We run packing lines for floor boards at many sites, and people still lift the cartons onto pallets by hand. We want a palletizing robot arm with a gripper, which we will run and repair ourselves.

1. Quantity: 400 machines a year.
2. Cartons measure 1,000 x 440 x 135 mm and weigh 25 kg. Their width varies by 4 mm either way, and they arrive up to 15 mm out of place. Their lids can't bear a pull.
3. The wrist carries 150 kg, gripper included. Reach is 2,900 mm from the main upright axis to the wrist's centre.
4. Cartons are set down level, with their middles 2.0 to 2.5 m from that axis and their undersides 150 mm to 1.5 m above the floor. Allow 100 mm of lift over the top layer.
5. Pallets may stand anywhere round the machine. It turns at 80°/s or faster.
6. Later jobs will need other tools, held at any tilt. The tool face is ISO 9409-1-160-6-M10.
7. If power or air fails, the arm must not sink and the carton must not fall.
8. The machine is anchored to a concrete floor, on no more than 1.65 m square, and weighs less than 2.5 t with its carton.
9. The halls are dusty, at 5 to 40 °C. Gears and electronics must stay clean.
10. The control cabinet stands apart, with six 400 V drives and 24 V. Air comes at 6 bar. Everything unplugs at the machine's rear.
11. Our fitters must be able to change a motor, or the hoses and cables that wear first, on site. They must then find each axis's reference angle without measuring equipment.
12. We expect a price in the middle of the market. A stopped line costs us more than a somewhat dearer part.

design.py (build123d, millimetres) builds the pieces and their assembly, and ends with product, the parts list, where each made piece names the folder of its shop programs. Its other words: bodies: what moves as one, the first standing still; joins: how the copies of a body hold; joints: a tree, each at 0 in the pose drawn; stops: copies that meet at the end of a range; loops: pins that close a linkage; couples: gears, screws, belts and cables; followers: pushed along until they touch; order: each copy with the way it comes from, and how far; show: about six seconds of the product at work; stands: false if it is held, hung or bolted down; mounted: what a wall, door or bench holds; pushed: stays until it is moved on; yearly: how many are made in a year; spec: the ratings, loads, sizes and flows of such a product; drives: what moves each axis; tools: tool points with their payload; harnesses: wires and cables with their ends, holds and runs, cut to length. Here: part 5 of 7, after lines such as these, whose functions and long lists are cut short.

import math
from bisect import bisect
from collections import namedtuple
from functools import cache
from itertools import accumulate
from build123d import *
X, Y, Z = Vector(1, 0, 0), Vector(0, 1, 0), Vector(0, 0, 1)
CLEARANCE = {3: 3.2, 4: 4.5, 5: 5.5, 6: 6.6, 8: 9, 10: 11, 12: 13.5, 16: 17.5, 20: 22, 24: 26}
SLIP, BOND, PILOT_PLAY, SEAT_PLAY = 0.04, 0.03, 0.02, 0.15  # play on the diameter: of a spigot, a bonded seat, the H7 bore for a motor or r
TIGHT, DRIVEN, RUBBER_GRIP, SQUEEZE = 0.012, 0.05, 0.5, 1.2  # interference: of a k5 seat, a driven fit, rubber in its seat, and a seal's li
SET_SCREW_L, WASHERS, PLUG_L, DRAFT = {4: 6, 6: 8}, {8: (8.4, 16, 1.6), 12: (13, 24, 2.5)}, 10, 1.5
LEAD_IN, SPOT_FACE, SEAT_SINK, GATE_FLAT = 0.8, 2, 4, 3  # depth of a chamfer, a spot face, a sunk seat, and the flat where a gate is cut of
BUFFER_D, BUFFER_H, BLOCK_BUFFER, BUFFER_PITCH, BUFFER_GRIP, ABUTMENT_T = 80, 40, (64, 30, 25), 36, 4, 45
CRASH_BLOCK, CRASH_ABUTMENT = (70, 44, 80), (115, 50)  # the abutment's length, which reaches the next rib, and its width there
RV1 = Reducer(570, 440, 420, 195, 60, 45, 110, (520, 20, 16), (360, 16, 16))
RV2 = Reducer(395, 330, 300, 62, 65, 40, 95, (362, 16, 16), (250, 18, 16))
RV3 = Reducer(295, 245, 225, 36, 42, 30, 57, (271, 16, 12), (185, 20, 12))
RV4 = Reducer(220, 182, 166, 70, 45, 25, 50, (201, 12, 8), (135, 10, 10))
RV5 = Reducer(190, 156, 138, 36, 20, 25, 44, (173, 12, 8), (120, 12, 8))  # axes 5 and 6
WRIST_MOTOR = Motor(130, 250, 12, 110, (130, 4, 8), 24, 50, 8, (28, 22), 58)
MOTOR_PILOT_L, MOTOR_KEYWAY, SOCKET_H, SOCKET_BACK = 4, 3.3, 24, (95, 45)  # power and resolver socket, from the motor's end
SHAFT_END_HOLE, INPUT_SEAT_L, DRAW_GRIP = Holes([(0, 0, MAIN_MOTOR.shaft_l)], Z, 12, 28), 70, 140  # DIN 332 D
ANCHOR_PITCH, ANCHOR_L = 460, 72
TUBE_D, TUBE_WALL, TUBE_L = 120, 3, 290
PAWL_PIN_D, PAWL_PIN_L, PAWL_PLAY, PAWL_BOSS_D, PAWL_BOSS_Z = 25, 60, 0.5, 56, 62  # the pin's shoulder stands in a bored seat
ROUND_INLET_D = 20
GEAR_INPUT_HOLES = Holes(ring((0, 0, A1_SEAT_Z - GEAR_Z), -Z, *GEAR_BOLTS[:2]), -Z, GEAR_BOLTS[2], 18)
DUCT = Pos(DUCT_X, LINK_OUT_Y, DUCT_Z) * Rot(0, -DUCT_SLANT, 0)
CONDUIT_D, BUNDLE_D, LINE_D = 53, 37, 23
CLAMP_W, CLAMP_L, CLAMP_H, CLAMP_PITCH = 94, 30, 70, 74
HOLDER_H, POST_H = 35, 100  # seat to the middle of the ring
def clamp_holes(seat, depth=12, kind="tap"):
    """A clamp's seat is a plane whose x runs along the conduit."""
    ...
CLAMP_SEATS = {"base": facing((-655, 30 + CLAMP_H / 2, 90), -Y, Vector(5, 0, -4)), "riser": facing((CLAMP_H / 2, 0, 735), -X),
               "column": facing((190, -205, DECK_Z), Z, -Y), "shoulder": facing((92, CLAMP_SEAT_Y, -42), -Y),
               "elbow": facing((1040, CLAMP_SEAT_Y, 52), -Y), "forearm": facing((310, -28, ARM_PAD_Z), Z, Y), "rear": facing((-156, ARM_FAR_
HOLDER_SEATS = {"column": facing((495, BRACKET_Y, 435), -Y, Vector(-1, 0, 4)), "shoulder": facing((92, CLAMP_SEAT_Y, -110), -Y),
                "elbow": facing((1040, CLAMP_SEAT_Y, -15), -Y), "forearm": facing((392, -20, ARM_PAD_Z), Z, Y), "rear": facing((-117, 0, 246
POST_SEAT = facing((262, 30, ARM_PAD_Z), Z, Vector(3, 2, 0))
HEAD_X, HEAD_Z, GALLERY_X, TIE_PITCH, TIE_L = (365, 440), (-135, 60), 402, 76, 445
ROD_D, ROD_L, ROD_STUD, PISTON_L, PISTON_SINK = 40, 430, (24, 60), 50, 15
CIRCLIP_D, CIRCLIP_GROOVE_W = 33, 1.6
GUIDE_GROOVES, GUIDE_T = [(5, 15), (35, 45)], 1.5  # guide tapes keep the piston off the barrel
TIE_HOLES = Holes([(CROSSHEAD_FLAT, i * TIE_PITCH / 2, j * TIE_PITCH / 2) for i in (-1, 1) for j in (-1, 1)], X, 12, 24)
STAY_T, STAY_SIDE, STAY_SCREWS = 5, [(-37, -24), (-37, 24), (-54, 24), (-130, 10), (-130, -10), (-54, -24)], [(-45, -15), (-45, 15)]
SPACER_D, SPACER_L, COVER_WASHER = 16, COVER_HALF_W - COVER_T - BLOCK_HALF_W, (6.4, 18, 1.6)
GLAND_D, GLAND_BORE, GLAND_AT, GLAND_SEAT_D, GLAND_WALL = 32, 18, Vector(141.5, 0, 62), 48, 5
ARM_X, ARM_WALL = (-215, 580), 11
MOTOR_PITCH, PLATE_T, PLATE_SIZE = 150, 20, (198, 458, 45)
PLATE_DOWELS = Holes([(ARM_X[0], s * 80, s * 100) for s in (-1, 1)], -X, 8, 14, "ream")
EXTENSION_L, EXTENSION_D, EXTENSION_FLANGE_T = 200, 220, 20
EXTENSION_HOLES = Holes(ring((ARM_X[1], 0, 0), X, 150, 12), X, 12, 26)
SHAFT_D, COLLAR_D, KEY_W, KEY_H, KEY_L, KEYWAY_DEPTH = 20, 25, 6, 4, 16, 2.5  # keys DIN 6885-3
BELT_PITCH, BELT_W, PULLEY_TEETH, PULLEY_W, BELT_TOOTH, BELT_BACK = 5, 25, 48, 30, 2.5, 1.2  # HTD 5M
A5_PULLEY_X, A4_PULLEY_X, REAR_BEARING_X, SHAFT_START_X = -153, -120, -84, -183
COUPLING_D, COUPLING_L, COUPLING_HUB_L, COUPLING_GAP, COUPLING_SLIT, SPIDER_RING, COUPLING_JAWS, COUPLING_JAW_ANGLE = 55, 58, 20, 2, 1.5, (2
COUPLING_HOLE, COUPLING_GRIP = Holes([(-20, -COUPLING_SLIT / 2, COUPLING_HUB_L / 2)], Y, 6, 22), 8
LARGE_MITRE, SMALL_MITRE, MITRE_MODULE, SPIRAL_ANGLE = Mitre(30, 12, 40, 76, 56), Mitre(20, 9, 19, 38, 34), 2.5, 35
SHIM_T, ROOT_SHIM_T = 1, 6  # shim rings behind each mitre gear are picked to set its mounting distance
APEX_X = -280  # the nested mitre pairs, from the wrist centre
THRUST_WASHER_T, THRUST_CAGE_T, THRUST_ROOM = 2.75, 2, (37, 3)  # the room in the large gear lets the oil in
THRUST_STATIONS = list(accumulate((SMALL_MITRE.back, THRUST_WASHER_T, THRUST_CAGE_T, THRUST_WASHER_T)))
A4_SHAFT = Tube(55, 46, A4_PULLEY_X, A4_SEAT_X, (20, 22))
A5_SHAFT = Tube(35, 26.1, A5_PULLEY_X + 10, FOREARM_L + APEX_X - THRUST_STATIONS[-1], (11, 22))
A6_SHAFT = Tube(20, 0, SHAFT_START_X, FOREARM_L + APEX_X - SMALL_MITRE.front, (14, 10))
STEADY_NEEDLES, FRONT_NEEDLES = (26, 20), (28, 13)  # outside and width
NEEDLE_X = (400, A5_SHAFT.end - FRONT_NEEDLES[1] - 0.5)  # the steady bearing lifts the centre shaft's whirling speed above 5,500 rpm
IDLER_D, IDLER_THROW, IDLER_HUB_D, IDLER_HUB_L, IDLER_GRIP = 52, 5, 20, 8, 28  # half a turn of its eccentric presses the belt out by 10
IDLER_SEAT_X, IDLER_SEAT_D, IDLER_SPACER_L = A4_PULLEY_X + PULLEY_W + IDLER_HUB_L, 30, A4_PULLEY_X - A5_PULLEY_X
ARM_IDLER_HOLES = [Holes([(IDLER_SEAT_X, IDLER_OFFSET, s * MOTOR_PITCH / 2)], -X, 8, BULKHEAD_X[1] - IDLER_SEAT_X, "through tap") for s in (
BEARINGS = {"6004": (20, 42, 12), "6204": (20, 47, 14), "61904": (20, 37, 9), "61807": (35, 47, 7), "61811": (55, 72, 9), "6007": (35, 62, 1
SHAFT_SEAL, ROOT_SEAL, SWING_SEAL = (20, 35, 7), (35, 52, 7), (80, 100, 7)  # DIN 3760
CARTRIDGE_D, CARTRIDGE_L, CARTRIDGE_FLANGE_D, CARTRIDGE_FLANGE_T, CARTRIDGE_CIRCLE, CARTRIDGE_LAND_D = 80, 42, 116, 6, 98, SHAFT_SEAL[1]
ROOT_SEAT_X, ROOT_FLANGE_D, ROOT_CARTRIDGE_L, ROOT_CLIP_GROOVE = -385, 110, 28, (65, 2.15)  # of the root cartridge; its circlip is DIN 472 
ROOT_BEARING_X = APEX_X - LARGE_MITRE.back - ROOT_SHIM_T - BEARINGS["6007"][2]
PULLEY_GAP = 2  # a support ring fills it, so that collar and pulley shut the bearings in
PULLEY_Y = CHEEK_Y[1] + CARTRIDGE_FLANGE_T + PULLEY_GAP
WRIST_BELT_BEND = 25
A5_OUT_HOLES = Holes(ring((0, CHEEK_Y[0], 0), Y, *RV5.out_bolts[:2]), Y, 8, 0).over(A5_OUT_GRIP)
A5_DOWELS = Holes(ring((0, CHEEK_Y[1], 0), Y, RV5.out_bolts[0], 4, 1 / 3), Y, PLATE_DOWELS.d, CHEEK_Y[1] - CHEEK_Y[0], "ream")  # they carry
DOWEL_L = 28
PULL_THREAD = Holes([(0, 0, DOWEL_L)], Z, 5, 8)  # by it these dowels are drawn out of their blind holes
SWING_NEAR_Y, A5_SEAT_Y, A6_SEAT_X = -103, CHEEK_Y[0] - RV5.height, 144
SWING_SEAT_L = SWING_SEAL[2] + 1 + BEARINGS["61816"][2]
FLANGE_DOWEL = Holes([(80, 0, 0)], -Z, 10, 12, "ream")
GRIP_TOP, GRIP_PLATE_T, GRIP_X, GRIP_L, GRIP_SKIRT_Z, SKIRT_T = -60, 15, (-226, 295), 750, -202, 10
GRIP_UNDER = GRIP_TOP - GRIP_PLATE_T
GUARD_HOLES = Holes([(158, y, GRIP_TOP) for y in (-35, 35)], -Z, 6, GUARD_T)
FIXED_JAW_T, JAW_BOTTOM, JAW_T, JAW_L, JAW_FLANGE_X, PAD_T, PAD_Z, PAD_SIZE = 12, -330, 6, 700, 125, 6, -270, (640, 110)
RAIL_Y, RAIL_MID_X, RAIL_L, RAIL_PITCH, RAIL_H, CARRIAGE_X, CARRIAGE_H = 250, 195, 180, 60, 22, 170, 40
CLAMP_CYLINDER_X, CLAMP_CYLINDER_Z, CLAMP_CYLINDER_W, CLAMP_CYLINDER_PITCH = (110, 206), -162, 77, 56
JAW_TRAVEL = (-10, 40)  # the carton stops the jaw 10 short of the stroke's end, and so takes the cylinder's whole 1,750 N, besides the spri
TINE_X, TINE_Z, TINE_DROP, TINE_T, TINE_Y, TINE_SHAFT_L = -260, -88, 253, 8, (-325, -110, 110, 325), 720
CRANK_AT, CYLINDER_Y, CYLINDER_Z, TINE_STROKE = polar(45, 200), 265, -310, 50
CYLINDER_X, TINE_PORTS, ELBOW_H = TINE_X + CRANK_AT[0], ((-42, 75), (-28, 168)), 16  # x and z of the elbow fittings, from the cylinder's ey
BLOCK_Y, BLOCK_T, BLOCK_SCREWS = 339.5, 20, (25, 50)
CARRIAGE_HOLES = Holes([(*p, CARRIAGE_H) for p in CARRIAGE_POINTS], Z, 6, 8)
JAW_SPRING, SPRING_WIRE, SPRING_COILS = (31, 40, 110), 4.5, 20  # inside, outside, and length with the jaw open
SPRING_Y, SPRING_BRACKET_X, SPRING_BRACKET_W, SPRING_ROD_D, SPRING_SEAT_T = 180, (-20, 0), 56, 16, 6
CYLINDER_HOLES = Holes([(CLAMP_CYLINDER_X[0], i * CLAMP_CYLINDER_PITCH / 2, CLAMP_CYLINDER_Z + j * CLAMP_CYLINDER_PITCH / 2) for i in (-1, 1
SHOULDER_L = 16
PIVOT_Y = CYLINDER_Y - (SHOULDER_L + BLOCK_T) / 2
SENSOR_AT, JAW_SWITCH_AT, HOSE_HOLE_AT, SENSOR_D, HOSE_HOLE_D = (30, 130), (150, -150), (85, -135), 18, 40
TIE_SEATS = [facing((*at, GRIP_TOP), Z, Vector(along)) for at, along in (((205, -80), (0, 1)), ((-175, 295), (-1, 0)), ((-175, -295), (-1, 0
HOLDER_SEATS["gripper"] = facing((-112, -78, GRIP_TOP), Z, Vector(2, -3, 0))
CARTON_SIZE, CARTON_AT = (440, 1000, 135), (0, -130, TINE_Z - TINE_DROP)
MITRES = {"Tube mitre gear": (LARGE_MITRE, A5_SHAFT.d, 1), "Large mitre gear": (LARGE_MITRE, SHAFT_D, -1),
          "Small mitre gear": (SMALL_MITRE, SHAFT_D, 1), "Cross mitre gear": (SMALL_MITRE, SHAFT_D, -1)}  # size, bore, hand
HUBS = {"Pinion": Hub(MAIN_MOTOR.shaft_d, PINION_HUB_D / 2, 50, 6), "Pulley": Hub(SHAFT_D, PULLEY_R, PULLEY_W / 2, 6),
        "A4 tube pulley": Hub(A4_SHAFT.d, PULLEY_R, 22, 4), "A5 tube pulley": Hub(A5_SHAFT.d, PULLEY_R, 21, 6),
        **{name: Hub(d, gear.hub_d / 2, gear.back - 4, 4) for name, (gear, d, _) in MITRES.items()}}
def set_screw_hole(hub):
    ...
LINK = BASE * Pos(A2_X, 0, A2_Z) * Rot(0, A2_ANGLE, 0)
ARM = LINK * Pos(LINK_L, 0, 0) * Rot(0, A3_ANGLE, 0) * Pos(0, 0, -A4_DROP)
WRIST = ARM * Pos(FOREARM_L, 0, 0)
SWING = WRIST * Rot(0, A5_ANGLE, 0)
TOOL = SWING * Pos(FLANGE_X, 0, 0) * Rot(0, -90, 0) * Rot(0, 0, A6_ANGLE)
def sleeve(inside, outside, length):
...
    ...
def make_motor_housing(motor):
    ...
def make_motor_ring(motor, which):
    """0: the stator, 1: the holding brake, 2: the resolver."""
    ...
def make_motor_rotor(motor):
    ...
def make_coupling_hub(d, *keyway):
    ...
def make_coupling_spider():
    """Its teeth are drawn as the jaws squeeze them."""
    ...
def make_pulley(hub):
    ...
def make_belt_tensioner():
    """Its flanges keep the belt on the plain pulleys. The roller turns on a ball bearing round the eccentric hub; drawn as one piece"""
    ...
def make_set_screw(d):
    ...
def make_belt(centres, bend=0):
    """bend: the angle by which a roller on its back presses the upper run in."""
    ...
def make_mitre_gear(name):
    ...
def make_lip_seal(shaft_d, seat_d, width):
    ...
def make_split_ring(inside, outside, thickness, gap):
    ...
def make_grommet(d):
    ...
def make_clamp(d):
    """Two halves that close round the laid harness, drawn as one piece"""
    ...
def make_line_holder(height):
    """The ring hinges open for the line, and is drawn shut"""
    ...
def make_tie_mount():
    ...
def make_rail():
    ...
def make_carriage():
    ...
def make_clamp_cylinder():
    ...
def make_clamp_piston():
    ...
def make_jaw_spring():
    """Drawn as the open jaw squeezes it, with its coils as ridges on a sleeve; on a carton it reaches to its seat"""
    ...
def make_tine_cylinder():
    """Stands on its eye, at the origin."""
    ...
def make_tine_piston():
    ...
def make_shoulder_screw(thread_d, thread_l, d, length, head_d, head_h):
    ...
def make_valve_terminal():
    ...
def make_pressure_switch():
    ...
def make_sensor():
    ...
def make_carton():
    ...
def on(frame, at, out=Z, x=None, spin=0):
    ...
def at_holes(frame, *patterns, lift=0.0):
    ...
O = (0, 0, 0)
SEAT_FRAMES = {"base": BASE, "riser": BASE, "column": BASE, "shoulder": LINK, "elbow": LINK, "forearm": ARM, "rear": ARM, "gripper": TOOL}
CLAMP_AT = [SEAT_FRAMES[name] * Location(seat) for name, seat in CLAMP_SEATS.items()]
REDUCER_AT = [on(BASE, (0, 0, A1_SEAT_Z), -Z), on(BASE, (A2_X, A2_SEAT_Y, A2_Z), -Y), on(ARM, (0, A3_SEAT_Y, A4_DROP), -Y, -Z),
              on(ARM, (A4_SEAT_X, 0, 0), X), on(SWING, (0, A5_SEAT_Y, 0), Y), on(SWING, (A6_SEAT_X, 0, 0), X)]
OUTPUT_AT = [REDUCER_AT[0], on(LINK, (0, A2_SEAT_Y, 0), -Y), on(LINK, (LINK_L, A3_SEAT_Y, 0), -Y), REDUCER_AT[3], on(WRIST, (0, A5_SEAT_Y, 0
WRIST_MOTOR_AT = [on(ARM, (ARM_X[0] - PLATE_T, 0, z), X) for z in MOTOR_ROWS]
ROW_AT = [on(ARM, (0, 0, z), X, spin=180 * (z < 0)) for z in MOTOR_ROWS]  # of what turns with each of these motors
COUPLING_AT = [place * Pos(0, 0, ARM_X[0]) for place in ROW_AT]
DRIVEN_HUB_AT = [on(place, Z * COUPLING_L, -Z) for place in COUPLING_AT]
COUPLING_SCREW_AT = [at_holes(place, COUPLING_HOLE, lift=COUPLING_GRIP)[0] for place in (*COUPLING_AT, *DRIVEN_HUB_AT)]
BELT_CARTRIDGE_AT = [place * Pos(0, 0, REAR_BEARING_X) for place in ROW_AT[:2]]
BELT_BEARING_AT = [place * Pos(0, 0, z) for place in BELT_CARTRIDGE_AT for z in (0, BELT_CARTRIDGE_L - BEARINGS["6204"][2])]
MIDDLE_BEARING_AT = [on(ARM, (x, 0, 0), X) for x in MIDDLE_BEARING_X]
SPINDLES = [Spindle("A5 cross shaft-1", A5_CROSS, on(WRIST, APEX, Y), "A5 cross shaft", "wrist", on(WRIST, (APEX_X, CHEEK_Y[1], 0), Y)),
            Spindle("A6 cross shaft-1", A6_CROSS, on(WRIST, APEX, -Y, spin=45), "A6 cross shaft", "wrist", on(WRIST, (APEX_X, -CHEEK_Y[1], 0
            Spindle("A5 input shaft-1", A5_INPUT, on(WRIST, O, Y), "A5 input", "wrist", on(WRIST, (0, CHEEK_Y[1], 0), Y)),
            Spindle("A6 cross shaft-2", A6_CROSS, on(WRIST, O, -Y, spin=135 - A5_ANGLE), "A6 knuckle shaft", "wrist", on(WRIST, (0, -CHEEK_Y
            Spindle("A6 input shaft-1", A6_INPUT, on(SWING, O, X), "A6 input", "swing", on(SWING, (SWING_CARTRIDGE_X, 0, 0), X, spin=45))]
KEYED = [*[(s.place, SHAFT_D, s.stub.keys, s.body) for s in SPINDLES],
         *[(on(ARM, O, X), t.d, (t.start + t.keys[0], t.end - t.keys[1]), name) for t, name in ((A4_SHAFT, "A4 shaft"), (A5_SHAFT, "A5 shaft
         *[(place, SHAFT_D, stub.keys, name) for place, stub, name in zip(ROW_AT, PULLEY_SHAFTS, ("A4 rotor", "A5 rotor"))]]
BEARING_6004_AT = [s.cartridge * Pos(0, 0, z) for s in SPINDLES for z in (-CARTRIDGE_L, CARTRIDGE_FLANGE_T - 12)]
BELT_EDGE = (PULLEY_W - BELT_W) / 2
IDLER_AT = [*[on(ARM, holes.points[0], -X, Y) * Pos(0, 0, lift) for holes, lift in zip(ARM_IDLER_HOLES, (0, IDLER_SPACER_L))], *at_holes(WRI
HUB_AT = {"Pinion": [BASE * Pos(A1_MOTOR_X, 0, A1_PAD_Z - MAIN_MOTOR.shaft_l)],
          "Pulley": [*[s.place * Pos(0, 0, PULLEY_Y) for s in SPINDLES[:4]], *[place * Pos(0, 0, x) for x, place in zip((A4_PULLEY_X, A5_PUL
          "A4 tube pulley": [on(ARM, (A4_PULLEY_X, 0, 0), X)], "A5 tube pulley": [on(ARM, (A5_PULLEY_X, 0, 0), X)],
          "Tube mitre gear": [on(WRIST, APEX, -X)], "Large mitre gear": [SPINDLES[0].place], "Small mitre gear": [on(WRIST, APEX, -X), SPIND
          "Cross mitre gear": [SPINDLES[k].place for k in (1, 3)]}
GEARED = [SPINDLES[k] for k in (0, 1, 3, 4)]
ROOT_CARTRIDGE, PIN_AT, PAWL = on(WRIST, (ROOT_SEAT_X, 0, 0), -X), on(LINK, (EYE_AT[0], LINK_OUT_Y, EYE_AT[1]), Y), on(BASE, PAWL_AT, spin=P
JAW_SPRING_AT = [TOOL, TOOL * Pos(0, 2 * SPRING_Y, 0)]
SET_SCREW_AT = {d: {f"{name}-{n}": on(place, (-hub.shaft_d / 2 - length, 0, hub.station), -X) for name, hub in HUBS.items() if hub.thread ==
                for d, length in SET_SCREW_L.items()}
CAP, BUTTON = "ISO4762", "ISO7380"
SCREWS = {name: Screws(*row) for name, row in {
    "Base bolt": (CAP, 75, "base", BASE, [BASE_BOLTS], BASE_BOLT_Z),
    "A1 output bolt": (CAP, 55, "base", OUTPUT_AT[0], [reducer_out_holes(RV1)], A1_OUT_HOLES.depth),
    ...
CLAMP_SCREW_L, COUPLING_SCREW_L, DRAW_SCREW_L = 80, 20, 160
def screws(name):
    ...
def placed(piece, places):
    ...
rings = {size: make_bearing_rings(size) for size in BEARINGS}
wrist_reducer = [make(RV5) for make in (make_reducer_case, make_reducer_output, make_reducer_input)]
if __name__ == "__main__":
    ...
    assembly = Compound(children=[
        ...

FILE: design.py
        PIN_AT * Pos(0, 0, PIN_GROOVE + 0.05) * make_split_ring(CIRCLIP_D, 41, 1.5, 3),  # Pin circlip-1
        LINK * DUCT * make_cable_duct(),  # Cable duct-1
        LINK * make_elbow_cover(),  # Elbow cover-1
        *placed(make_clamp(BUNDLE_D), CLAMP_AT[:2]),  # Cable clamp
        *placed(make_clamp(CONDUIT_D), CLAMP_AT[2:]),  # Conduit clamp
        *placed(make_screw(CAP, 6, CLAMP_SCREW_L), [p for name, seat in CLAMP_SEATS.items() for p in at_holes(SEAT_FRAMES[name], clamp_holes(seat), lift=CLAMP_H)]),  # Clamp screw
        *placed(make_line_holder(HOLDER_H), [SEAT_FRAMES[name] * Location(seat) for name, seat in HOLDER_SEATS.items()]),  # Line holder
        ARM * Location(POST_SEAT) * make_line_holder(POST_H),  # Line post-1
        ARM * make_forearm(),  # Forearm-1
        REDUCER_AT[2] * make_reducer_case(RV3),  # A3 reducer case-1
        OUTPUT_AT[2] * make_reducer_output(RV3),  # A3 reducer output-1
        REDUCER_AT[2] * make_reducer_input(RV3),  # A3 reducer input-1
        ARM * make_motor_plate(),  # Motor plate-1
        *placed(make_pin(PLATE_DOWELS.d + TIGHT, 0, DOWEL_L), at_holes(ARM, PLATE_DOWELS, lift=-12)),  # Dowel
        *placed(make_pull_dowel(), at_holes(WRIST, A5_DOWELS, lift=-A5_DOWELS.depth - 12)),  # Pull dowel
        ARM * make_belt_hatch(),  # Belt hatch-1
        *placed(make_motor_housing(WRIST_MOTOR), WRIST_MOTOR_AT),  # Wrist motor housing
        *placed(make_motor_ring(WRIST_MOTOR, 0), WRIST_MOTOR_AT),  # Wrist motor stator
        *placed(make_motor_ring(WRIST_MOTOR, 1), WRIST_MOTOR_AT),  # Wrist motor brake
        *placed(make_motor_ring(WRIST_MOTOR, 2), WRIST_MOTOR_AT),  # Wrist motor resolver
        *placed(make_motor_rotor(WRIST_MOTOR), [place * Pos(0, 0, -PLATE_T) for place in COUPLING_AT]),  # Wrist motor rotor
        *placed(make_coupling_hub(WRIST_MOTOR.shaft_d, WRIST_MOTOR.key_w, MOTOR_KEYWAY), COUPLING_AT),  # Coupling motor hub
        *placed(make_coupling_spider(), [place * Pos(0, 0, COUPLING_HUB_L) for place in COUPLING_AT]),  # Coupling spider
        *placed(make_coupling_hub(SHAFT_D), DRIVEN_HUB_AT),  # Coupling shaft hub
        *placed(make_screw(CAP, COUPLING_HOLE.d, COUPLING_SCREW_L), COUPLING_SCREW_AT),  # Coupling screw
        *placed(make_belt_shaft_cartridge(), BELT_CARTRIDGE_AT),  # Belt shaft cartridge
        *placed(rings["6204"][0], BELT_BEARING_AT),  # Belt shaft bearing inner ring
        *placed(rings["6204"][1], BELT_BEARING_AT),  # Belt shaft bearing outer ring
        ROW_AT[0] * make_a4_pulley_shaft(),  # A4 pulley shaft-1
        ROW_AT[1] * make_a5_pulley_shaft(),  # A5 pulley shaft-1
        *placed(make_pulley(HUBS["Pulley"]), HUB_AT["Pulley"]),  # Pulley
        *placed(make_pulley(HUBS["A4 tube pulley"]), HUB_AT["A4 tube pulley"]),  # A4 tube pulley
        *placed(make_pulley(HUBS["A5 tube pulley"]), HUB_AT["A5 tube pulley"]),  # A5 tube pulley
        *placed(make_belt(MOTOR_PITCH), [on(ARM, (A4_PULLEY_X + BELT_EDGE, 0, 0), X), on(ARM, (A5_PULLEY_X + BELT_EDGE, 0, 0), X, -Z)]),  # Motor belt
        on(ARM, (A4_SHAFT.start, 0, 0), X) * make_a4_shaft(),  # A4 shaft-1
        on(ARM, (A5_SHAFT.start, 0, 0), X) * make_a5_shaft(),  # A5 shaft-1
        on(ARM, (A6_SHAFT.start, 0, 0), X) * make_a6_shaft(),  # A6 shaft-1
        on(ARM, (REAR_BEARING_X, 0, 0), X) * rings["61811"][0],  # Tube bearing inner ring-1
        on(ARM, (REAR_BEARING_X, 0, 0), X) * rings["61811"][1],  # Tube bearing outer ring-1
        *placed(rings["61807"][0], MIDDLE_BEARING_AT),  # Middle bearing inner ring
        *placed(rings["61807"][1], MIDDLE_BEARING_AT),  # Middle bearing outer ring
        on(ARM, (A5_PULLEY_X, 0, 0), X) * rings["61904"][0],  # Centre bearing inner ring-1
        on(ARM, (A5_PULLEY_X, 0, 0), X) * rings["61904"][1],  # Centre bearing outer ring-1
        on(ARM, (A5_PULLEY_X, 0, 0), -X) * sleeve(SHAFT_D + 0.08, COLLAR_D, A5_PULLEY_X - ARM_X[0] - COUPLING_L),  # Centre spacer-1
        on(WRIST, (APEX_X - THRUST_STATIONS[0], 0, 0), -X) * sleeve(SHAFT_D + SLIP, A5_SHAFT.d, THRUST_WASHER_T),  # Thrust shaft washer-1
        on(WRIST, (APEX_X - THRUST_STATIONS[1], 0, 0), -X) * sleeve(SHAFT_D + 0.08, A5_SHAFT.d, THRUST_CAGE_T - SLIP),  # Front thrust bearing-1
        on(WRIST, (APEX_X - THRUST_STATIONS[2], 0, 0), -X) * sleeve(SHAFT_D + 1, A5_SHAFT.d - PILOT_PLAY, THRUST_WASHER_T),  # Thrust housing washer-1
        *placed(sleeve(SHAFT_D + 0.08, 28, PULLEY_GAP - SLIP), [on(place, O, -Z) for place in HUB_AT["Pulley"][:4]]),  # Support ring
        *placed(make_belt_tensioner(), IDLER_AT),  # Belt tensioner
        *placed(sleeve(8.4, IDLER_HUB_D, IDLER_SPACER_L), at_holes(ARM, ARM_IDLER_HOLES[1])),  # Tensioner spacer
        *placed(make_set_screw(4), SET_SCREW_AT[4].values()),  # M4 set screw
        *placed(make_set_screw(6), SET_SCREW_AT[6].values()),  # M6 set screw
        on(ARM, (NEEDLE_X[0], 0, 0), X) * sleeve(SHAFT_D + TIGHT + SLIP, *STEADY_NEEDLES),  # Steady bearing-1
        on(ARM, (NEEDLE_X[1], 0, 0), X) * sleeve(SHAFT_D + TIGHT + SLIP, *FRONT_NEEDLES),  # Small needle bearing-1
        *placed(make_key(), [place * Pos(d / 2 - KEYWAY_DEPTH, 0, station) for place, d, stations, _ in KEYED for station in stations]),  # Shaft key
        ARM * make_arm_extension(),  # Arm extension-1
        *placed(sleeve(*WASHERS[12]), at_holes(ARM, EXTENSION_HOLES, lift=EXTENSION_FLANGE_T)),  # Extension washer
        REDUCER_AT[3] * make_reducer_case(RV4),  # A4 reducer case-1
        OUTPUT_AT[3] * make_reducer_output(RV4),  # A4 reducer output-1
        REDUCER_AT[3] * make_reducer_input(RV4),  # A4 reducer input-1
        WRIST * make_wrist_fork(),  # Wrist fork-1
        *placed(make_belt_cover(), [WRIST, WRIST * Rot(180, 0, 0)]),  # Belt cover
        *placed(sleeve(*WASHERS[8]), at_holes(WRIST, A5_OUT_HOLES)),  # A5 output washer
        ROOT_CARTRIDGE * make_root_cartridge(),  # Root cartridge-1
        on(ROOT_CARTRIDGE, Z * (CARTRIDGE_FLANGE_T - 1), -Z) * make_lip_seal(*ROOT_SEAL),  # Root seal-1
        on(ROOT_CARTRIDGE, Z * (ROOT_CLIP_Z - 0.05), -Z) * make_split_ring(55, ROOT_CLIP_GROOVE[0], 2, 14),  # Root circlip-1
        on(WRIST, (ROOT_BEARING_X, 0, 0), X) * rings["6007"][0],  # Root bearing inner ring-1
        on(WRIST, (ROOT_BEARING_X, 0, 0), X) * rings["6007"][1],  # Root bearing outer ring-1
        on(WRIST, (APEX_X - LARGE_MITRE.back, 0, 0), -X) * sleeve(A5_SHAFT.d + 0.08, 42, ROOT_SHIM_T),  # Root shim-1
        *placed(sleeve(SHAFT_D + 0.08, 28, SHIM_T), [s.place * Pos(0, 0, s.stub.collar[0] - SHIM_T) for s in GEARED]),  # Gear shim
        *placed(make_mitre_gear("Tube mitre gear"), HUB_AT["Tube mitre gear"]),  # Tube mitre gear
        *placed(make_mitre_gear("Large mitre gear"), HUB_AT["Large mitre gear"]),  # Large mitre gear
        *placed(make_mitre_gear("Small mitre gear"), HUB_AT["Small mitre gear"]),  # Small mitre gear
        *placed(make_mitre_gear("Cross mitre gear"), HUB_AT["Cross mitre gear"]),  # Cross mitre gear
        *placed(make_lip_seal(*SHAFT_SEAL), [on(s.cartridge, Z * (CARTRIDGE_FLANGE_T - 14), -Z) for s in SPINDLES]),  # Shaft seal
        *placed(make_bearing_cartridge(), [s.cartridge for s in SPINDLES]),  # Bearing cartridge
        *placed(rings["6004"][0], BEARING_6004_AT),  # Bearing inner ring
        *placed(rings["6004"][1], BEARING_6004_AT),  # Bearing outer ring
        SPINDLES[0].place * make_a5_cross_shaft(),  # A5 cross shaft-1
        *placed(make_a6_cross_shaft(), [SPINDLES[1].place, SPINDLES[3].place]),  # A6 cross shaft
        SPINDLES[2].place * make_a5_input_shaft(),  # A5 input shaft-1
        SPINDLES[4].place * make_a6_input_shaft(),  # A6 input shaft-1
        *placed(make_belt(-APEX_X, WRIST_BELT_BEND), [on(WRIST, (APEX_X, s * (PULLEY_Y + BELT_EDGE), 0), Y * s) for s in (1, -1)]),  # Wrist belt
        SWING * make_swing_housing(),  # Swing housing-1
        on(SWING, (0, SWING_NEAR_Y + 0.5, 0), Y) * make_lip_seal(*SWING_SEAL),  # Swing seal-1
        on(SWING, (0, SWING_NEAR_Y + SWING_SEAT_L, 0), -Y) * rings["61816"][0],  # Swing bearing inner ring-1
        on(SWING, (0, SWING_NEAR_Y + SWING_SEAT_L, 0), -Y) * rings["61816"][1],  # Swing bearing outer ring-1
        REDUCER_AT[4] * wrist_reducer[0],  # A5 reducer case-1
        OUTPUT_AT[4] * wrist_reducer[1],  # A5 reducer output-1
        OUTPUT_AT[4] * wrist_reducer[2],  # A5 reducer input-1
        REDUCER_AT[5] * wrist_reducer[0],  # A6 reducer case-1
        OUTPUT_AT[5] * wrist_reducer[1],  # A6 reducer output-1
        REDUCER_AT[5] * wrist_reducer[2],  # A6 reducer input-1
        TOOL * make_tool_flange(),  # Tool flange-1
        *placed(make_pin(FLANGE_DOWEL.d + TIGHT, 0, 30), at_holes(TOOL, FLANGE_DOWEL, lift=-10)),  # Flange dowel
        TOOL * make_hose_guard(),  # Hose guard-1
        *placed(make_nut(6, 10, 5.2, 1.8), at_holes(TOOL, GUARD_HOLES.far_side())),  # Guard nut
        TOOL * make_gripper_adapter(),  # Gripper adapter-1
        TOOL * make_gripper_plate(),  # Gripper plate-1
        TOOL * Pos(*HOSE_HOLE_AT, GRIP_TOP) * make_grommet(HOSE_HOLE_D),  # Hose grommet-1
        *placed(make_tie_mount(), [TOOL * Location(seat) for seat in TIE_SEATS]),  # Tie mount
        TOOL * make_fixed_jaw(),  # Fixed jaw-1
        TOOL * make_gripper_side(),  # Gripper side-1
        *placed(make_gripper_end(), [TOOL, TOOL * Pos(0, GRIP_L + SKIRT_T, 0)]),  # Gripper end
        *placed(make_rail(), [on(TOOL, (RAIL_MID_X, s * RAIL_Y, GRIP_UNDER), -Z) for s in (-1, 1)]),  # Rail
        *placed(make_carriage(), [on(TOOL, (CARRIAGE_X, s * RAIL_Y, GRIP_UNDER), -Z) for s in (-1, 1)]),  # Carriage
        TOOL * make_sliding_jaw(),  # Sliding jaw-1
        *placed(make_jaw_pad(), [on(TOOL, (s * JAW_X, 0, PAD_Z), X * -s, Y * -s) for s in (-1, 1)]),  # Jaw pad
        TOOL * make_cylinder_mount(),  # Cylinder mount-1
        TOOL * make_clamp_cylinder(),  # Clamp cylinder-1
        TOOL * make_clamp_piston(),  # Clamp piston-1
        *placed(make_spring_bracket(), JAW_SPRING_AT),  # Spring bracket
        *placed(make_jaw_spring(), [on(place, (SPRING_BRACKET_X[0] + SEAT_SINK, -SPRING_Y, CLAMP_CYLINDER_Z), -X) for place in JAW_SPRING_AT]),  # Jaw spring
        *placed(make_spring_rod(), JAW_SPRING_AT),  # Spring rod
        *placed(make_spring_seat(), JAW_SPRING_AT),  # Spring seat
        *placed(make_tine_bearing(), [TOOL * Pos(TINE_X, s * BLOCK_Y, TINE_Z) for s in (-1, 1)]),  # Tine bearing
        *placed(sleeve(SHAFT_D + 0.06, SHAFT_D + 3 + DRIVEN, BLOCK_T), [on(TOOL, (TINE_X, s * (BLOCK_Y - BLOCK_T / 2), TINE_Z), Y * s) for s in (-1, 1)]),  # Tine bush
        on(TOOL, (TINE_X, 0, TINE_Z), Y) * make_tine_shaft(),  # Tine shaft-1
        *placed(make_tine(), [on(TOOL, (TINE_X, y + TINE_T / 2, TINE_Z), -Y) for y in TINE_Y]),  # Tine
        *placed(make_tine_crank(), [on(TOOL, (TINE_X, s * (CYLINDER_Y - (SHOULDER_L + TINE_T) / 2) + TINE_T / 2, TINE_Z), -Y) for s in (-1, 1)]),  # Tine crank
        *placed(make_cylinder_pivot(), [TOOL * Pos(CYLINDER_X, s * PIVOT_Y, CYLINDER_Z) for s in (-1, 1)]),  # Cylinder pivot
        *placed(make_tine_cylinder(), [TOOL * Pos(CYLINDER_X, s * CYLINDER_Y, CYLINDER_Z) for s in (-1, 1)]),  # Tine cylinder
        *placed(make_tine_piston(), [TOOL * Pos(CYLINDER_X, s * CYLINDER_Y, CYLINDER_Z) for s in (-1, 1)]),  # Tine piston
        *placed(make_shoulder_screw(8, 13, 10, SHOULDER_L, 16, 7), [on(TOOL, (CYLINDER_X, s * (CYLINDER_Y - SHOULDER_L / 2), z), Y * s) for z in (CYLINDER_Z, TINE_Z + CRANK_AT[1]) for s in (-1, 1)]),  # Shoulder screw
        TOOL * make_valve_terminal(),  # Valve terminal-1
        TOOL * make_pressure_switch(),  # Pressure switch-1
        TOOL * Pos(*SENSOR_AT, GRIP_TOP) * make_sensor(),  # Carton sensor-1
        TOOL * Pos(*JAW_SWITCH_AT, GRIP_TOP) * make_sensor(),  # Jaw switch-1
        TOOL * Pos(CARTON_AT) * make_carton(),  # Carton-1
        *screws("Base bolt"),  # Base bolt
        *screws("A1 output bolt"),  # A1 output bolt
        *screws("Band screw"),  # Band screw
        *screws("Frame screw"),  # Frame screw
        *screws("Earth screw"),  # Earth screw
        *screws("Connection cover screw"),  # Connection cover screw
        *screws("A1 buffer screw"),  # A1 buffer screw
        *screws("Inlet screw"),  # Inlet screw
        *screws("A1 case bolt"),  # A1 case bolt
        *screws("Gear screw"),  # Gear screw
        *screws("Ring screw"),  # Ring screw
        *screws("A1 motor screw"),  # A1 motor screw
        *screws("A2 motor screw"),  # A2 motor screw
        *screws("A2 case bolt"),  # A2 case bolt
        *screws("Lug bolt"),  # Lug bolt
        *screws("Bracket screw"),  # Bracket screw
        *screws("Tray screw"),  # Tray screw
        *screws("Board screw"),  # Board screw
        *screws("Lid screw"),  # Lid screw
        *screws("A2 output bolt"),  # A2 output bolt
        *screws("A3 output bolt"),  # A3 output bolt
        *screws("Lever bolt"),  # Lever bolt
        *screws("Duct screw"),  # Duct screw
        *screws("Elbow cover screw"),  # Elbow cover screw
        *screws("Pin screw"),  # Pin screw
        *screws("Piston screw"),  # Piston screw
        *screws("Stay screw"),  # Stay screw
        *screws("Balancer cover screw"),  # Balancer cover screw
        *screws("Rear cover screw"),  # Rear cover screw
        *screws("A3 case bolt"),  # A3 case bolt
        *screws("A3 motor screw"),  # A3 motor screw
        *screws("A3 buffer screw"),  # A3 buffer screw
        *screws("Hatch screw"),  # Hatch screw
        *screws("Belt cartridge screw"),  # Belt cartridge screw
        *screws("Motor plate screw"),  # Motor plate screw
        *screws("Wrist motor screw"),  # Wrist motor screw
        *screws("A4 tensioner screw"),  # A4 tensioner screw
        *screws("A5 tensioner screw"),  # A5 tensioner screw
        *screws("Wrist tensioner screw"),  # Wrist tensioner screw
        *screws("Extension bolt"),  # Extension bolt
        *screws("A4 case bolt"),  # A4 case bolt
        *screws("A4 output bolt"),  # A4 output bolt
        *screws("Cartridge screw"),  # Cartridge screw
        *screws("Root cartridge screw"),  # Root cartridge screw
        *screws("A5 output bolt"),  # A5 output bolt
        *screws("Belt cover screw"),  # Belt cover screw
        *screws("A5 case bolt"),  # A5 case bolt
        *screws("A6 case bolt"),  # A6 case bolt
        *screws("Swing cartridge screw"),  # Swing cartridge screw
        *screws("A6 output bolt"),  # A6 output bolt
        *screws("Gripper bolt"),  # Gripper bolt
        *screws("Guard screw"),  # Guard screw
        *screws("Fixed jaw screw"),  # Fixed jaw screw
        *screws("Skirt screw"),  # Skirt screw
        *screws("Jaw corner screw"),  # Jaw corner screw
        *screws("Side corner screw"),  # Side corner screw
        *screws("Block screw"),  # Block screw
        *screws("Rail screw"),  # Rail screw
        *screws("Mount screw"),  # Mount screw
        *screws("Cylinder screw"),  # Cylinder screw
        *screws("Valve screw"),  # Valve screw
        *screws("Carriage screw"),  # Carriage screw
        *screws("Rod screw"),  # Rod screw
    ])


# ======== Product
def point(frame, at=O):
    return [round(v, 3) for v in (frame * Pos(Vector(at))).position]


def way(frame, along):
    return [round(v, 6) for v in (frame * Pos(Vector(along).normalized())).position - frame.position]


def copies(name, *numbers):
    return [f"{name}-{n}" for n in numbers]


def first(*names):
    return [f"{name}-1" for name in names]


def screw_copies(name):
    return copies(name, *range(1, 1 + sum(len(holes.points) for holes in SCREWS[name].holes)))


def thread(d, pitch, start, end, male=False):
    return {"male": male, "d": d, "pitch": pitch, "from": list(Vector(start)), "to": list(Vector(end))}


def tapped(holes):
    return [thread(holes.d, PITCH[holes.d], p, Vector(p) - holes.out * holes.depth) for p in holes.points]


def stud(d, pitch, length):
    return [thread(d, pitch, O, (0, 0, -length), True)]


def bought(name, material, finish, grams, threads=None, **more):
    return {"bought": name, "material": material, "finish": finish, "grams": grams, **({"threads": threads} if threads else {}), **more}


PITCH = {3: 0.5, 4: 0.7, 5: 0.8, 6: 1, 8: 1.25, 10: 1.5, 12: 1.75, 16: 2, 20: 2.5, 24: 3}
ORANGE, BLACK, DARK = "#f0452a paint", "#1d1f1e paint", "#262827 anodised aluminium"
IRON, CAST_ALLOY, PLATE_ALLOY, MILD, SHEET_STEEL, C45, ALLOY_STEEL = "ductile iron", "aluminium A356", "aluminium 6061-T6", "mild steel S235", "steel DC01", "steel C45", "alloy steel 42CrMo4"
MADE = [(MILD, BLACK, ["Floor plate", "Pedestal wall", "Top plate", "Guard band", "Conduit bracket", "Sliding jaw", "Tine shaft", "Tine crank", "Cover stay", "Spring rod", "Spring seat"]), ("structural steel S355", BLACK, ["Tine"]), ("structural steel S355", "blackened steel", ["Stop pawl"]),
        (SHEET_STEEL, BLACK, ["Connection cover", "Board lid", "Cable duct"]), (SHEET_STEEL, ORANGE, ["Elbow cover", "Belt hatch"]), (CAST_ALLOY, BLACK, ["Connection housing", "Resolver box"]),
        (IRON, ORANGE, ["Base", "Column", "Link arm", "Balancer lever"]),
        (CAST_ALLOY, ORANGE, ["Forearm", "Arm extension", "Wrist fork", "Belt cover", "Swing housing"]),
        ("structural steel S355", ORANGE, ["Trunnion lug"]), ("structural steel S355", "blackened steel", ["Balancer barrel"]), (PLATE_ALLOY, ORANGE, ["Motor plate"]),
        ("stainless steel 304", "stainless steel", ["Bright ring", "Cable tube"]),
        (ALLOY_STEEL, "steel", ["Centre gear", "Pinion"]), (ALLOY_STEEL, "blackened steel", ["Balancer pin", "Tool flange"]),
        (C45, "blackened steel", ["Crosshead", "Balancer head", "Rod eye"]), ("hardened shaft steel", "chrome", ["Piston rod"]), ("cast iron", "cast iron", ["Piston"]),
        ("bearing steel 100Cr6", "ground steel", ["A6 shaft"]),
        (C45, "steel", ["A4 shaft", "A5 shaft", "A4 pulley shaft", "A5 pulley shaft", "A5 cross shaft", "A6 cross shaft", "A5 input shaft", "A6 input shaft", "Bearing cartridge", "Root cartridge", "Belt shaft cartridge"]),
        ("ABS", "#202221 plastic", ["Near balancer cover", "Far balancer cover"]), ("FR4", "green plastic", ["Resolver board"]),
        ("aluminium 5052-H32", "aluminium", ["Hose guard"]), ("rubber NR", "black rubber", ["Jaw pad"]), ("rubber EPDM", "black rubber", ["Connection gasket", "Lid gasket"]),
        (PLATE_ALLOY, DARK, ["Gripper adapter", "Gripper plate", "Fixed jaw", "Gripper side", "Gripper end", "Cylinder mount", "Spring bracket", "Tine bearing", "Cylinder pivot"])]
pieces = {name: {"folder": name.lower().replace(" ", "_"), "material": material, "finish": finish} for material, finish, names in MADE for name in names}
pieces["Crosshead"]["threads"] = tapped(TIE_HOLES)

# Reducer, ratio, rated torque in N m, kg
REDUCERS = [(RV1, 70, 4900, 150), (RV2, 256, 7000, 100), (RV3, 240, 3700, 39), (RV4, 160, 1200, 19), (RV5, 160, 1000, 10), (RV5, 100, 600, 10)]
for axis, (rv, ratio, torque, kg) in enumerate(REDUCERS, 1):
    title = f"sealed cycloidal reducer with main bearings, {ratio} to 1, {torque} N m" + ", hollow" * (rv in (RV1, RV4))
    pieces[f"A{axis} reducer case"] = bought(title, "steel", ORANGE if axis in (4, 5) else "blackened steel", kg * 330)
    pieces[f"A{axis} reducer output"] = bought(title, "steel", "steel", kg * (560 if rv is RV1 else 640), None if rv is RV4 else tapped(reducer_out_holes(rv)))
    pieces[f"A{axis} reducer input"] = bought(title, "steel", "steel", kg * (110 if rv is RV1 else 30), tapped(GEAR_INPUT_HOLES) if rv is RV1 else None)
MOTOR_PARTS = {"housing": ("aluminium", BLACK, 200), "stator": ("steel", "copper", 370), "brake": ("steel", "blackened steel", 130), "resolver": ("steel", "brass", 20), "rotor": ("steel", "steel", 280)}
for size, title, kg in (("Main", "AC servo motor 400 V 5.5 kW, 27 N m at stall, up to 4200 rpm, with 24 V brake and resolver", 30), ("Wrist", "AC servo motor 400 V 2.9 kW, 10 N m at stall, up to 4500 rpm, with 24 V brake and resolver", 12)):
    pieces |= {f"{size} motor {part}": bought(title, material, finish, kg * share) for part, (material, finish, share) in MOTOR_PARTS.items()}
pieces["Main motor rotor"]["threads"] = tapped(SHAFT_END_HOLE)
for name, kind, size, seals, grams in (("Tube bearing", "ball", "61811", "-2RZ", 83), ("Middle bearing", "ball", "61807", "-2RZ", 30), ("Centre bearing", "ball", "61904", "-2RZ", 38),
                                       ("Root bearing", "ball", "6007", "", 155), ("Swing bearing", "ball", "61816", "", 150), ("Eye bearing", "spherical roller", "BS2-2207", "-2RS", 520)):
    title = "{} bearing {} {} x {} x {}".format(kind, size + seals, *BEARINGS[size])
    pieces |= {f"{name} {which} ring": bought(title, "bearing steel", "ground steel", grams * share) for which, share in (("inner", 0.35), ("outer", 0.65))}
for name, d in (("Pulley", SHAFT_D), ("A4 tube pulley", A4_SHAFT.d), ("A5 tube pulley", A5_SHAFT.d)):
    title = f"timing pulley HTD 5M, {PULLEY_TEETH} teeth, 25 mm belt, no flanges, bore {d}, keyway" + ", recess 37 H7 x 9" * (d == A5_SHAFT.d)
    pieces[name] = bought(title, "aluminium 6061", "aluminium", 400 - 4 * d, tapped(set_screw_hole(HUBS[name])))
for (name, (gear, d, hand)), grams in zip(MITRES.items(), (440, 550, 150, 150)):
    title = f"ground spiral mitre gear, hardened, {'right' if hand > 0 else 'left'} hand, module {MITRE_MODULE}, {gear.teeth} teeth, bore {d}, keyway"
    pieces[name] = bought(title, "steel", "steel", grams, tapped(set_screw_hole(HUBS[name])))
COUPLING = "jaw coupling without backlash, size 24, 35 N m, clamping hubs 24 and 20 with keyways"
pieces |= {f"Coupling {which} hub": bought(COUPLING, "aluminium", "aluminium", 120, tapped(COUPLING_HOLE)) for which in ("motor", "shaft")}
pieces["Coupling spider"] = bought(COUPLING, "TPU", "yellow rubber", 19)
for name, size, grams in (("Shaft seal", SHAFT_SEAL, 8), ("Root seal", ROOT_SEAL, 14), ("Swing seal", SWING_SEAL, 36)):
    pieces[name] = bought("rotary shaft seal {} x {} x {}, type A, FKM".format(*size), "rubber FKM", "black rubber", grams)
pieces |= {name: {"bought": f"{row.standard} M{row.holes[0].d}x{row.length}"} for name, row in SCREWS.items()}
pieces |= {
    "Base bolt": bought("socket cap screw M24 x 75, class 10.9", "steel", "blackened steel", 410, stud(24, 3, 75)),
    "Clamp screw": {"bought": f"ISO4762 M6x{CLAMP_SCREW_L}"}, "Anchor stud": {"bought": f"ROD M20x{ANCHOR_L}"}, "Anchor nut": {"bought": "ISO4032 M20"},
    "Tie rod": {"bought": f"ROD M12x{TIE_L}"}, "Tie rod nut": {"bought": "ISO4032 M12"},  # class 10.9, drawn to 40 kN each
    "Dowel": {"bought": "ISO2338 8x28"}, "Extension washer": {"bought": "ISO7089 M12"}, "A5 output washer": {"bought": "ISO7089 M8"}, "Guard nut": {"bought": "ISO7040 M6"},
    "Holder nut": {"bought": "ISO4035 M8"}, **{f"M{d} set screw": {"bought": f"ISO4026 M{d}x{length}"} for d, length in SET_SCREW_L.items()},
    "Base dowel": {"bought": "ISO2338 20x40"}, "Shear dowel": bought("hardened dowel pin 16 h8 x 40", "bearing steel", "ground steel", 62), "Flange dowel": {"bought": "ISO2338 10x30"},
    "Pull dowel": bought(f"hardened dowel pin with a pull thread, ISO 8735 {A5_DOWELS.d} m6 x {DOWEL_L}", "bearing steel", "ground steel", 10, tapped(PULL_THREAD)),
    "Bearing inner ring": {"bought": "BEARING 6004"}, "Bearing outer ring": {"bought": "BEARING 6004"},
    "Belt shaft bearing inner ring": {"bought": "BEARING 6204"}, "Belt shaft bearing outer ring": {"bought": "BEARING 6204"},  # shielded, and greased for life
    "Coupling screw": {"bought": f"ISO4762 M{COUPLING_HOLE.d}x{COUPLING_SCREW_L}"}, "Draw screw": {"bought": f"ISO4762 M{SHAFT_END_HOLE.d}x{DRAW_SCREW_L}"},
    "Steady bearing": bought("sealed needle bearing HK2020-2RS, 20 x 26 x 20, up to 8000 rpm", "bearing steel", "steel", 24),
    "Small needle bearing": bought("sealed needle bearing RNA4902-2RS, 20 x 28 x 13, up to 9500 rpm", "bearing steel", "steel", 23),
    "Shaft key": bought("parallel key DIN 6885-3 A 6 x 4 x 16", "steel", "steel", 3),
    "Gear shim": bought(f"shim ring DIN 988 20 x 28 x {SHIM_T}", "spring steel", "steel", 2.4),
    "Root shim": bought(f"pack of shim rings DIN 988, bore 35, {ROOT_SHIM_T} thick", "spring steel", "steel", 20),
    "Root circlip": bought("circlip DIN 472 62 x 2", "spring steel", "blackened steel", 11, flexible=True),
    "Support ring": bought("support ring DIN 988 20 x 28 x 2", "spring steel", "steel", 5),
    "Centre spacer": bought("spacer ring 20 x 25 x 4", "steel", "steel", 6),
    "Cover washer": bought("large or penny washer ISO7093 M6, 18 x 1.6, black zinc steel", "mild steel", "blackened steel", 2.8),
    "Thrust shaft washer": bought(f"hardened and ground bearing washer WS 81104, 20 x 35 x {THRUST_WASHER_T}", "bearing steel", "ground steel", 14),
    "Thrust housing washer": bought(f"hardened and ground bearing washer GS 81104, 21 x 35 x {THRUST_WASHER_T}", "bearing steel", "ground steel", 13),
    "Front thrust bearing": bought("needle thrust bearing AXK2035, 20 x 35 x 2", "bearing steel", "steel", 5),
    "Belt tensioner": bought(f"eccentric tension roller {IDLER_D} x {PULLEY_W} with flanges", "steel", "zinc steel", 260),
    "Tensioner spacer": bought(f"spacer 8.4 x {IDLER_HUB_D} x {IDLER_SPACER_L}", "steel", "zinc steel", 67),
    "Motor belt": bought("timing belt round-tooth 5 mm, 25 wide, endless, 540 long, 108 teeth", "rubber", "black rubber", 46, flexible=True),
    "Wrist belt": bought("timing belt round-tooth 5 mm, 25 wide, endless, 825 long, 165 teeth", "rubber", "black rubber", 70, flexible=True),
    "Gear seal": bought("rotary shaft seal 150 x 180 x 15, type A, FKM", "rubber FKM", "black rubber", 170),
    "Oil plug": bought("screw plug DIN 908 M16 x 1.5 with seal", "steel", "zinc steel", 24, stud(16, 1.5, 12)),
    "Taper plug": bought("taper screw plug DIN 906 M16 x 1.5", "steel", "zinc steel", 12, stud(16, 1.5, PLUG_L)),
    "Stop buffer": bought(f"polyurethane buffer {BUFFER_D} x {BUFFER_H} with M12 stud", "rubber", "black rubber", 360, stud(12, 1.75, 16)),
    "Block buffer": bought("polyurethane block buffer {} x {} x {} on a steel plate".format(*BLOCK_BUFFER), "rubber", "black rubber", 100),
    "Crash block": bought("aluminium honeycomb crash block {} x {} x {} on a steel plate, 110 kN over 55 mm, 6 kJ".format(*CRASH_BLOCK), "aluminium", "aluminium", 220),
    "Pawl screw": bought(f"shoulder screw ISO 7379 {PAWL_PIN_D} x {PAWL_PIN_L}, M20", "steel", "blackened steel", 410, stud(20, 2.5, 27)),
    "Trunnion bush": bought("wrapped bush 50 x 55 x 20, PTFE lined", "bronze", "bronze", 62),
    "Rod bush": bought("wrapped bush 40 x 44 x 40, PTFE lined", "bronze", "bronze", 80),
    "Tine bush": bought("wrapped bush 20 x 23 x 20, PTFE lined", "bronze", "bronze", 15),
    "Trunnion cap": bought("ribbed rubber hole plug 55", "rubber", "black rubber", 35),
    "Tube grommet": bought(f"ribbed push-in grommet for a tube of bore {TUBE_D - 2 * TUBE_WALL}", "rubber", "black rubber", 18),
    "Hose grommet": bought(f"ribbed push-in grommet for a hole of {HOSE_HOLE_D}", "rubber", "black rubber", 6),
    "Barrel seal": {"bought": "ORING 75.5x2"}, "Pin circlip": bought("circlip DIN 471 35 x 1.5", "spring steel", "blackened steel", 4, flexible=True),
    "Rod seal": bought("rod seal 40 x 50 x 7, polyurethane", "TPU", "blue rubber", 4),
    "Rod wiper": bought("rod wiper 40 x 50 x 7, polyurethane in a steel case", "TPU", "blue rubber", 12),
    "Guide tape": bought(f"piston guide tape 9.7 x {GUIDE_T}, PTFE and bronze", "PTFE", "bronze", 9, flexible=True),
    "Breather": bought("sintered breather filter M16 x 1.5", "brass", "brass", 45, stud(16, 1.5, 12)),
    "Piston seal": bought("piston seal 70 x 60 x 9, polyurethane", "TPU", "blue rubber", 11),
    "Rod stud": {"bought": "ROD M{}x{}".format(*ROD_STUD)},  # class 10.9
    "Eye circlip": bought("circlip DIN 472 72 x 2.5", "spring steel", "blackened steel", 18, flexible=True),
    "Grease nipple": bought("cone-head grease nipple M6 x 1, short", "steel", "zinc steel", 3.1, stud(6, 1, 5.5)), "Piston O-ring": {"bought": "ORING 28x3"},
    "Accumulator": bought("bladder accumulator 0.95 l, 250 bar, nitrogen at 70 bar", "steel", BLACK, 3600, stud(16, 1.5, 12)),
    "Pressure gauge": bought("pressure gauge 40, back entry, 0 to 250 bar", "brass", "brass", 110, stud(16, 1.5, 12)),
    "Filling valve": bought("filling valve M16 x 1.5 with rupture disc, 250 bar", "steel", "zinc steel", 70, stud(16, 1.5, 12)),
    **{name: bought(f"ABS spacer {CLEARANCE[6]} x {SPACER_D} x {length}", "ABS", "black plastic", 7) for name, length in (("Cover spacer", SPACER_L), ("Rear cover spacer", SPACER_L - STAY_T))},
    "Cable clamp": bought(f"split cable clamp with rubber insert {BUNDLE_D}", "PA6", "black plastic", 170),
    "Conduit clamp": bought(f"split conduit clamp {CONDUIT_D}", "PA6", "black plastic", 130),
    "Line holder": bought(f"hinged conduit clip {LINE_D} on an M8 stem, {HOLDER_H} high", "PA6", "black plastic", 35, stud(8, 1.25, 10)),
    "Line post": bought(f"hinged conduit clip {LINE_D} on an M8 stem, {POST_H} high", "PA6", "black plastic", 70, stud(8, 1.25, 10)),
    "Tie mount": bought("cable tie saddle with M6 stud", "PA6", "black plastic", 6, stud(6, 1, 10)),
    "Motor inlet": bought("heavy-duty bulkhead socket 24B, 18 power, 12 brake and 6 earth contacts, 25 A 690 V", "aluminium", "dark grey paint", 330),
    "Data inlet": bought("M23 panel socket, 12 pins, M20 thread", "brass", "nickel", 70, stud(ROUND_INLET_D, 1.5, 12)),
    "Tool inlet": bought("M23 panel socket, 9 pins, M20 thread", "brass", "nickel", 70, stud(ROUND_INLET_D, 1.5, 12)),
    "Air inlet": bought("bulkhead air coupling for 8 mm hose, M20 thread", "brass", "nickel", 120, stud(ROUND_INLET_D, 1.5, 12)),
    "Earth inlet": bought("earthing feed-through socket, 16 mm2, toothed collar, M20 thread", "brass", "nickel", 80, stud(ROUND_INLET_D, 1.5, 12)),
    "Inlet nut": bought("lock nut M20 x 1.5", "brass", "nickel", 6, [thread(ROUND_INLET_D, 1.5, O, (0, 0, 4))]),
    "Cable gland": bought("cable gland M32 with a split insert for seven cables", "PA6", "black plastic", 32, stud(GLAND_D, 1.5, 12)),
    "Gland nut": bought("lock nut M32 x 1.5", "brass", "nickel", 13, [thread(GLAND_D, 1.5, O, (0, 0, 5))]),
    "Rail": bought(f"profile rail and carriage 25, long, {RAIL_L} long, 32.7 kN", "bearing steel", "ground steel", 580),
    "Carriage": bought(f"profile rail and carriage 25, long, {RAIL_L} long, 32.7 kN", "bearing steel", "ground steel", 690, tapped(CARRIAGE_HOLES)),
    "Clamp cylinder": bought(f"compact air cylinder 63 x {JAW_TRAVEL[1] - JAW_TRAVEL[0]}, 1870 N at 6 bar", "aluminium", "aluminium", 900, tapped(CYLINDER_HOLES)),
    "Clamp piston": bought(f"compact air cylinder 63 x {JAW_TRAVEL[1] - JAW_TRAVEL[0]}, 1870 N at 6 bar", "steel", "chrome", 260, tapped(ROD_END_HOLE)),
    "Jaw spring": bought(f"compression spring, wire {SPRING_WIRE}, outside {JAW_SPRING[1]}, 220 long, 5 N/mm, shot-peened", "spring steel", "blackened steel", 285),
    "Tine cylinder": bought(f"round air cylinder 32 x {TINE_STROKE} with eyes, 483 N at 6 bar", "aluminium", "aluminium", 330),
    "Tine piston": bought(f"round air cylinder 32 x {TINE_STROKE} with eyes, 483 N at 6 bar", "steel", "chrome", 180),
    "Shoulder screw": bought("shoulder screw ISO 7379 10 x 16, M8", "steel", "blackened steel", 25, stud(8, 1.25, 13)),
    "Valve terminal": bought("valve terminal, three 5/2 valves 24 V 1 W, check valve, three sensor inputs", "aluminium", "#4a3d44 plastic", 900),
    "Pressure switch": bought("adjustable pressure switch 24 V, set to 5 bar, with lead", "aluminium", "#4a3d44 plastic", 260),
    "Carton sensor": bought("diffuse light sensor M18, 24 V, with lead", "brass", "nickel", 70, stud(SENSOR_D, 1, 52)),
    "Jaw switch": bought("inductive sensor M18, 24 V, with lead", "brass", "nickel", 70, stud(SENSOR_D, 1, 52)),
    "Carton": bought("carton of floor boards, 25 kg", "card", "#3a2a24 paint", 25000, prop=True),
}


def motor_copies(size, number, parts=("housing", "stator", "brake", "resolver")):
    return [f"{size} motor {part}-{number}" for part in parts]


def coupled_rotor(n):
    return [*[f"{name}-{n}" for name in ("Wrist motor rotor", "Coupling motor hub", "Coupling spider", "Coupling shaft hub")], *copies("Coupling screw", n, n + 3)]


TIE_MOUNTS = copies("Tie mount", *range(1, len(TIE_SEATS) + 1))
EXTENSION_WASHERS, A5_WASHERS = (copies(name, *range(1, len(holes.points) + 1)) for name, holes in (("Extension washer", EXTENSION_HOLES), ("A5 output washer", A5_OUT_HOLES)))
bodies = {
    "base": first("Floor plate", "Base", "A1 reducer output"), "stop pawl": ["Stop pawl-1"],
    "column": [*first("Column", "A1 reducer case", "A2 reducer case", "Gear seal", "Trunnion lug", "Trunnion cap", "Conduit bracket", "Resolver box", "Lid gasket", "Board lid", "Resolver board", "Cable gland", "Gland nut"),
               *motor_copies("Main", 1), *motor_copies("Main", 2), *copies("Bright ring", 1, 2), *copies("Oil plug", 1, 2, 3), *copies("Stop buffer", 1, 2), *copies("Shear dowel", 1, 2),
               *copies("Trunnion bush", 1, 2), "Holder nut-1", "Taper plug-1"],
    "A1 gear": first("Centre gear", "A1 reducer input"), "A1 rotor": first("Pinion", "Main motor rotor"),
    "A2 rotor": ["Main motor rotor-2", "A2 reducer input-1", "Draw screw-1"], "A3 rotor": ["Main motor rotor-3", "A3 reducer input-1", "Draw screw-2"],
    "link arm": first("Link arm", "A2 reducer output", "A3 reducer output", "Balancer lever", "Balancer pin", "Eye bearing inner ring", "Pin circlip", "Cable duct", "Elbow cover") + copies("Shear dowel", 3, 4, 5, 6),
    "balancer": [*first("Crosshead", "Balancer barrel", "Balancer head", "Barrel seal", "Rod seal", "Rod bush", "Rod wiper", "Breather", "Pressure gauge", "Filling valve", "Near balancer cover", "Far balancer cover"), *copies("Oil plug", 4, 5),
                 *[copy for name in ("Accumulator", "Cover stay", "Cover spacer", "Rear cover spacer") for copy in copies(name, 1, 2)], *[copy for name in ("Tie rod", "Tie rod nut", "Cover washer") for copy in copies(name, 1, 2, 3, 4)]],
    "balancer rod": first("Piston rod", "Piston", "Piston seal", "Piston O-ring", "Rod eye", "Rod stud", "Eye bearing outer ring", "Eye circlip", "Grease nipple") + copies("Guide tape", 1, 2),
    "forearm": [*first("Forearm", "A3 reducer case", "A4 reducer case", "Motor plate", "Arm extension", "Tube bearing outer ring", "Line post", "Belt hatch"), *motor_copies("Main", 3),
                *[copy for n in (1, 2, 3) for copy in motor_copies("Wrist", n)], *copies("Block buffer", 1, 2), *copies("Belt shaft cartridge", 1, 2), *copies("Belt shaft bearing outer ring", 1, 2, 3, 4), *copies("Motor belt", 1, 2),
                *copies("Belt tensioner", 1, 2), "Tensioner spacer-1", *copies("Dowel", 1, 2), *copies("Taper plug", 2, 3), *EXTENSION_WASHERS],
    "A4 rotor": [*coupled_rotor(1), "A4 pulley shaft-1", "Pulley-5", *copies("Belt shaft bearing inner ring", 1, 2)],
    "A5 rotor": [*coupled_rotor(2), "A5 pulley shaft-1", "Pulley-6", *copies("Belt shaft bearing inner ring", 3, 4)],
    "A4 shaft": first("A4 shaft", "A4 tube pulley", "Tube bearing inner ring", "A4 reducer input") + copies("Middle bearing outer ring", 1, 2, 3),
    "A5 shaft": [*first("A5 shaft", "A5 tube pulley", "Root bearing inner ring", "Tube mitre gear", "Small needle bearing"), *copies("Middle bearing inner ring", 1, 2, 3),
                 *first("Steady bearing", "Centre bearing outer ring", "Thrust housing washer", "Root shim")],
    "A6 shaft": [*first("A6 shaft", "Small mitre gear", "Centre bearing inner ring", "Centre spacer", "Thrust shaft washer", "Front thrust bearing"), *coupled_rotor(3)],
    "wrist": [*first("Wrist fork", "A4 reducer output", "A5 reducer output", "Root bearing outer ring", "Swing bearing inner ring"), *copies("Belt cover", 1, 2), *copies("Wrist belt", 1, 2),
              *copies("Belt tensioner", 3, 4), *first("Root cartridge", "Root seal", "Root circlip"), *copies("Pull dowel", 1, 2, 3, 4), *copies("Taper plug", 4, 5), *A5_WASHERS],
    "A5 cross shaft": ["Large mitre gear-1", "Pulley-1"], "A6 cross shaft": ["Cross mitre gear-1", "Pulley-2"], "A5 input": ["A5 reducer input-1", "Pulley-3"],
    "A6 knuckle shaft": ["Cross mitre gear-2", "Pulley-4"], "A6 input": ["Small mitre gear-2", "A6 reducer input-1"],
    "swing": first("Swing housing", "A5 reducer case", "A6 reducer case", "Swing bearing outer ring", "Swing seal") + copies("Taper plug", 6, 7),
    "gripper": [*first("Tool flange", "A6 reducer output", "Flange dowel", "Hose guard", "Gripper adapter", "Gripper plate", "Fixed jaw", "Gripper side", "Jaw pad", "Cylinder mount", "Clamp cylinder",
                       "Valve terminal", "Pressure switch", "Carton sensor", "Jaw switch", "Hose grommet"), *TIE_MOUNTS,
                "Carton-1",
                *[copy for name in ("Gripper end", "Rail", "Tine bearing", "Tine bush", "Cylinder pivot", "Shoulder screw", "Guard nut", "Spring bracket", "Jaw spring") for copy in copies(name, 1, 2)]],
    "jaw": ["Sliding jaw-1", "Clamp piston-1", "Jaw pad-2", *copies("Carriage", 1, 2), *copies("Spring rod", 1, 2), *copies("Spring seat", 1, 2)],
    "tines": ["Tine shaft-1", *copies("Tine", 1, 2, 3, 4), *copies("Tine crank", 1, 2), *copies("Shoulder screw", 3, 4)],
    "tine cylinders": copies("Tine cylinder", 1, 2), "tine pistons": copies("Tine piston", 1, 2),
}
for name, row in SCREWS.items():
    bodies[row.body] += screw_copies(name)
for n, spindle in enumerate(SPINDLES, 1):
    bodies[spindle.body] = [spindle.copy, *bodies[spindle.body], *copies("Bearing inner ring", 2 * n - 1, 2 * n)] + copies("Support ring", n) * (spindle.holder == "wrist")
    bodies[spindle.holder] += [f"Bearing cartridge-{n}", f"Shaft seal-{n}", *copies("Bearing outer ring", 2 * n - 1, 2 * n)]
SHIMS = {spindle.body: f"Gear shim-{n}" for n, spindle in enumerate(GEARED, 1)}
for name, copy in SHIMS.items():
    bodies[name].append(copy)
for n, (*_, name) in enumerate(KEYED, 1):
    bodies[name] += copies("Shaft key", 2 * n - 1, 2 * n)
SET_SCREWS = {hub: (f"M{d} set screw-{n}", place) for d, places in SET_SCREW_AT.items() for n, (hub, place) in enumerate(places.items(), 1)}
for held in bodies.values():
    held += [SET_SCREWS[copy][0] for copy in held if copy in SET_SCREWS]
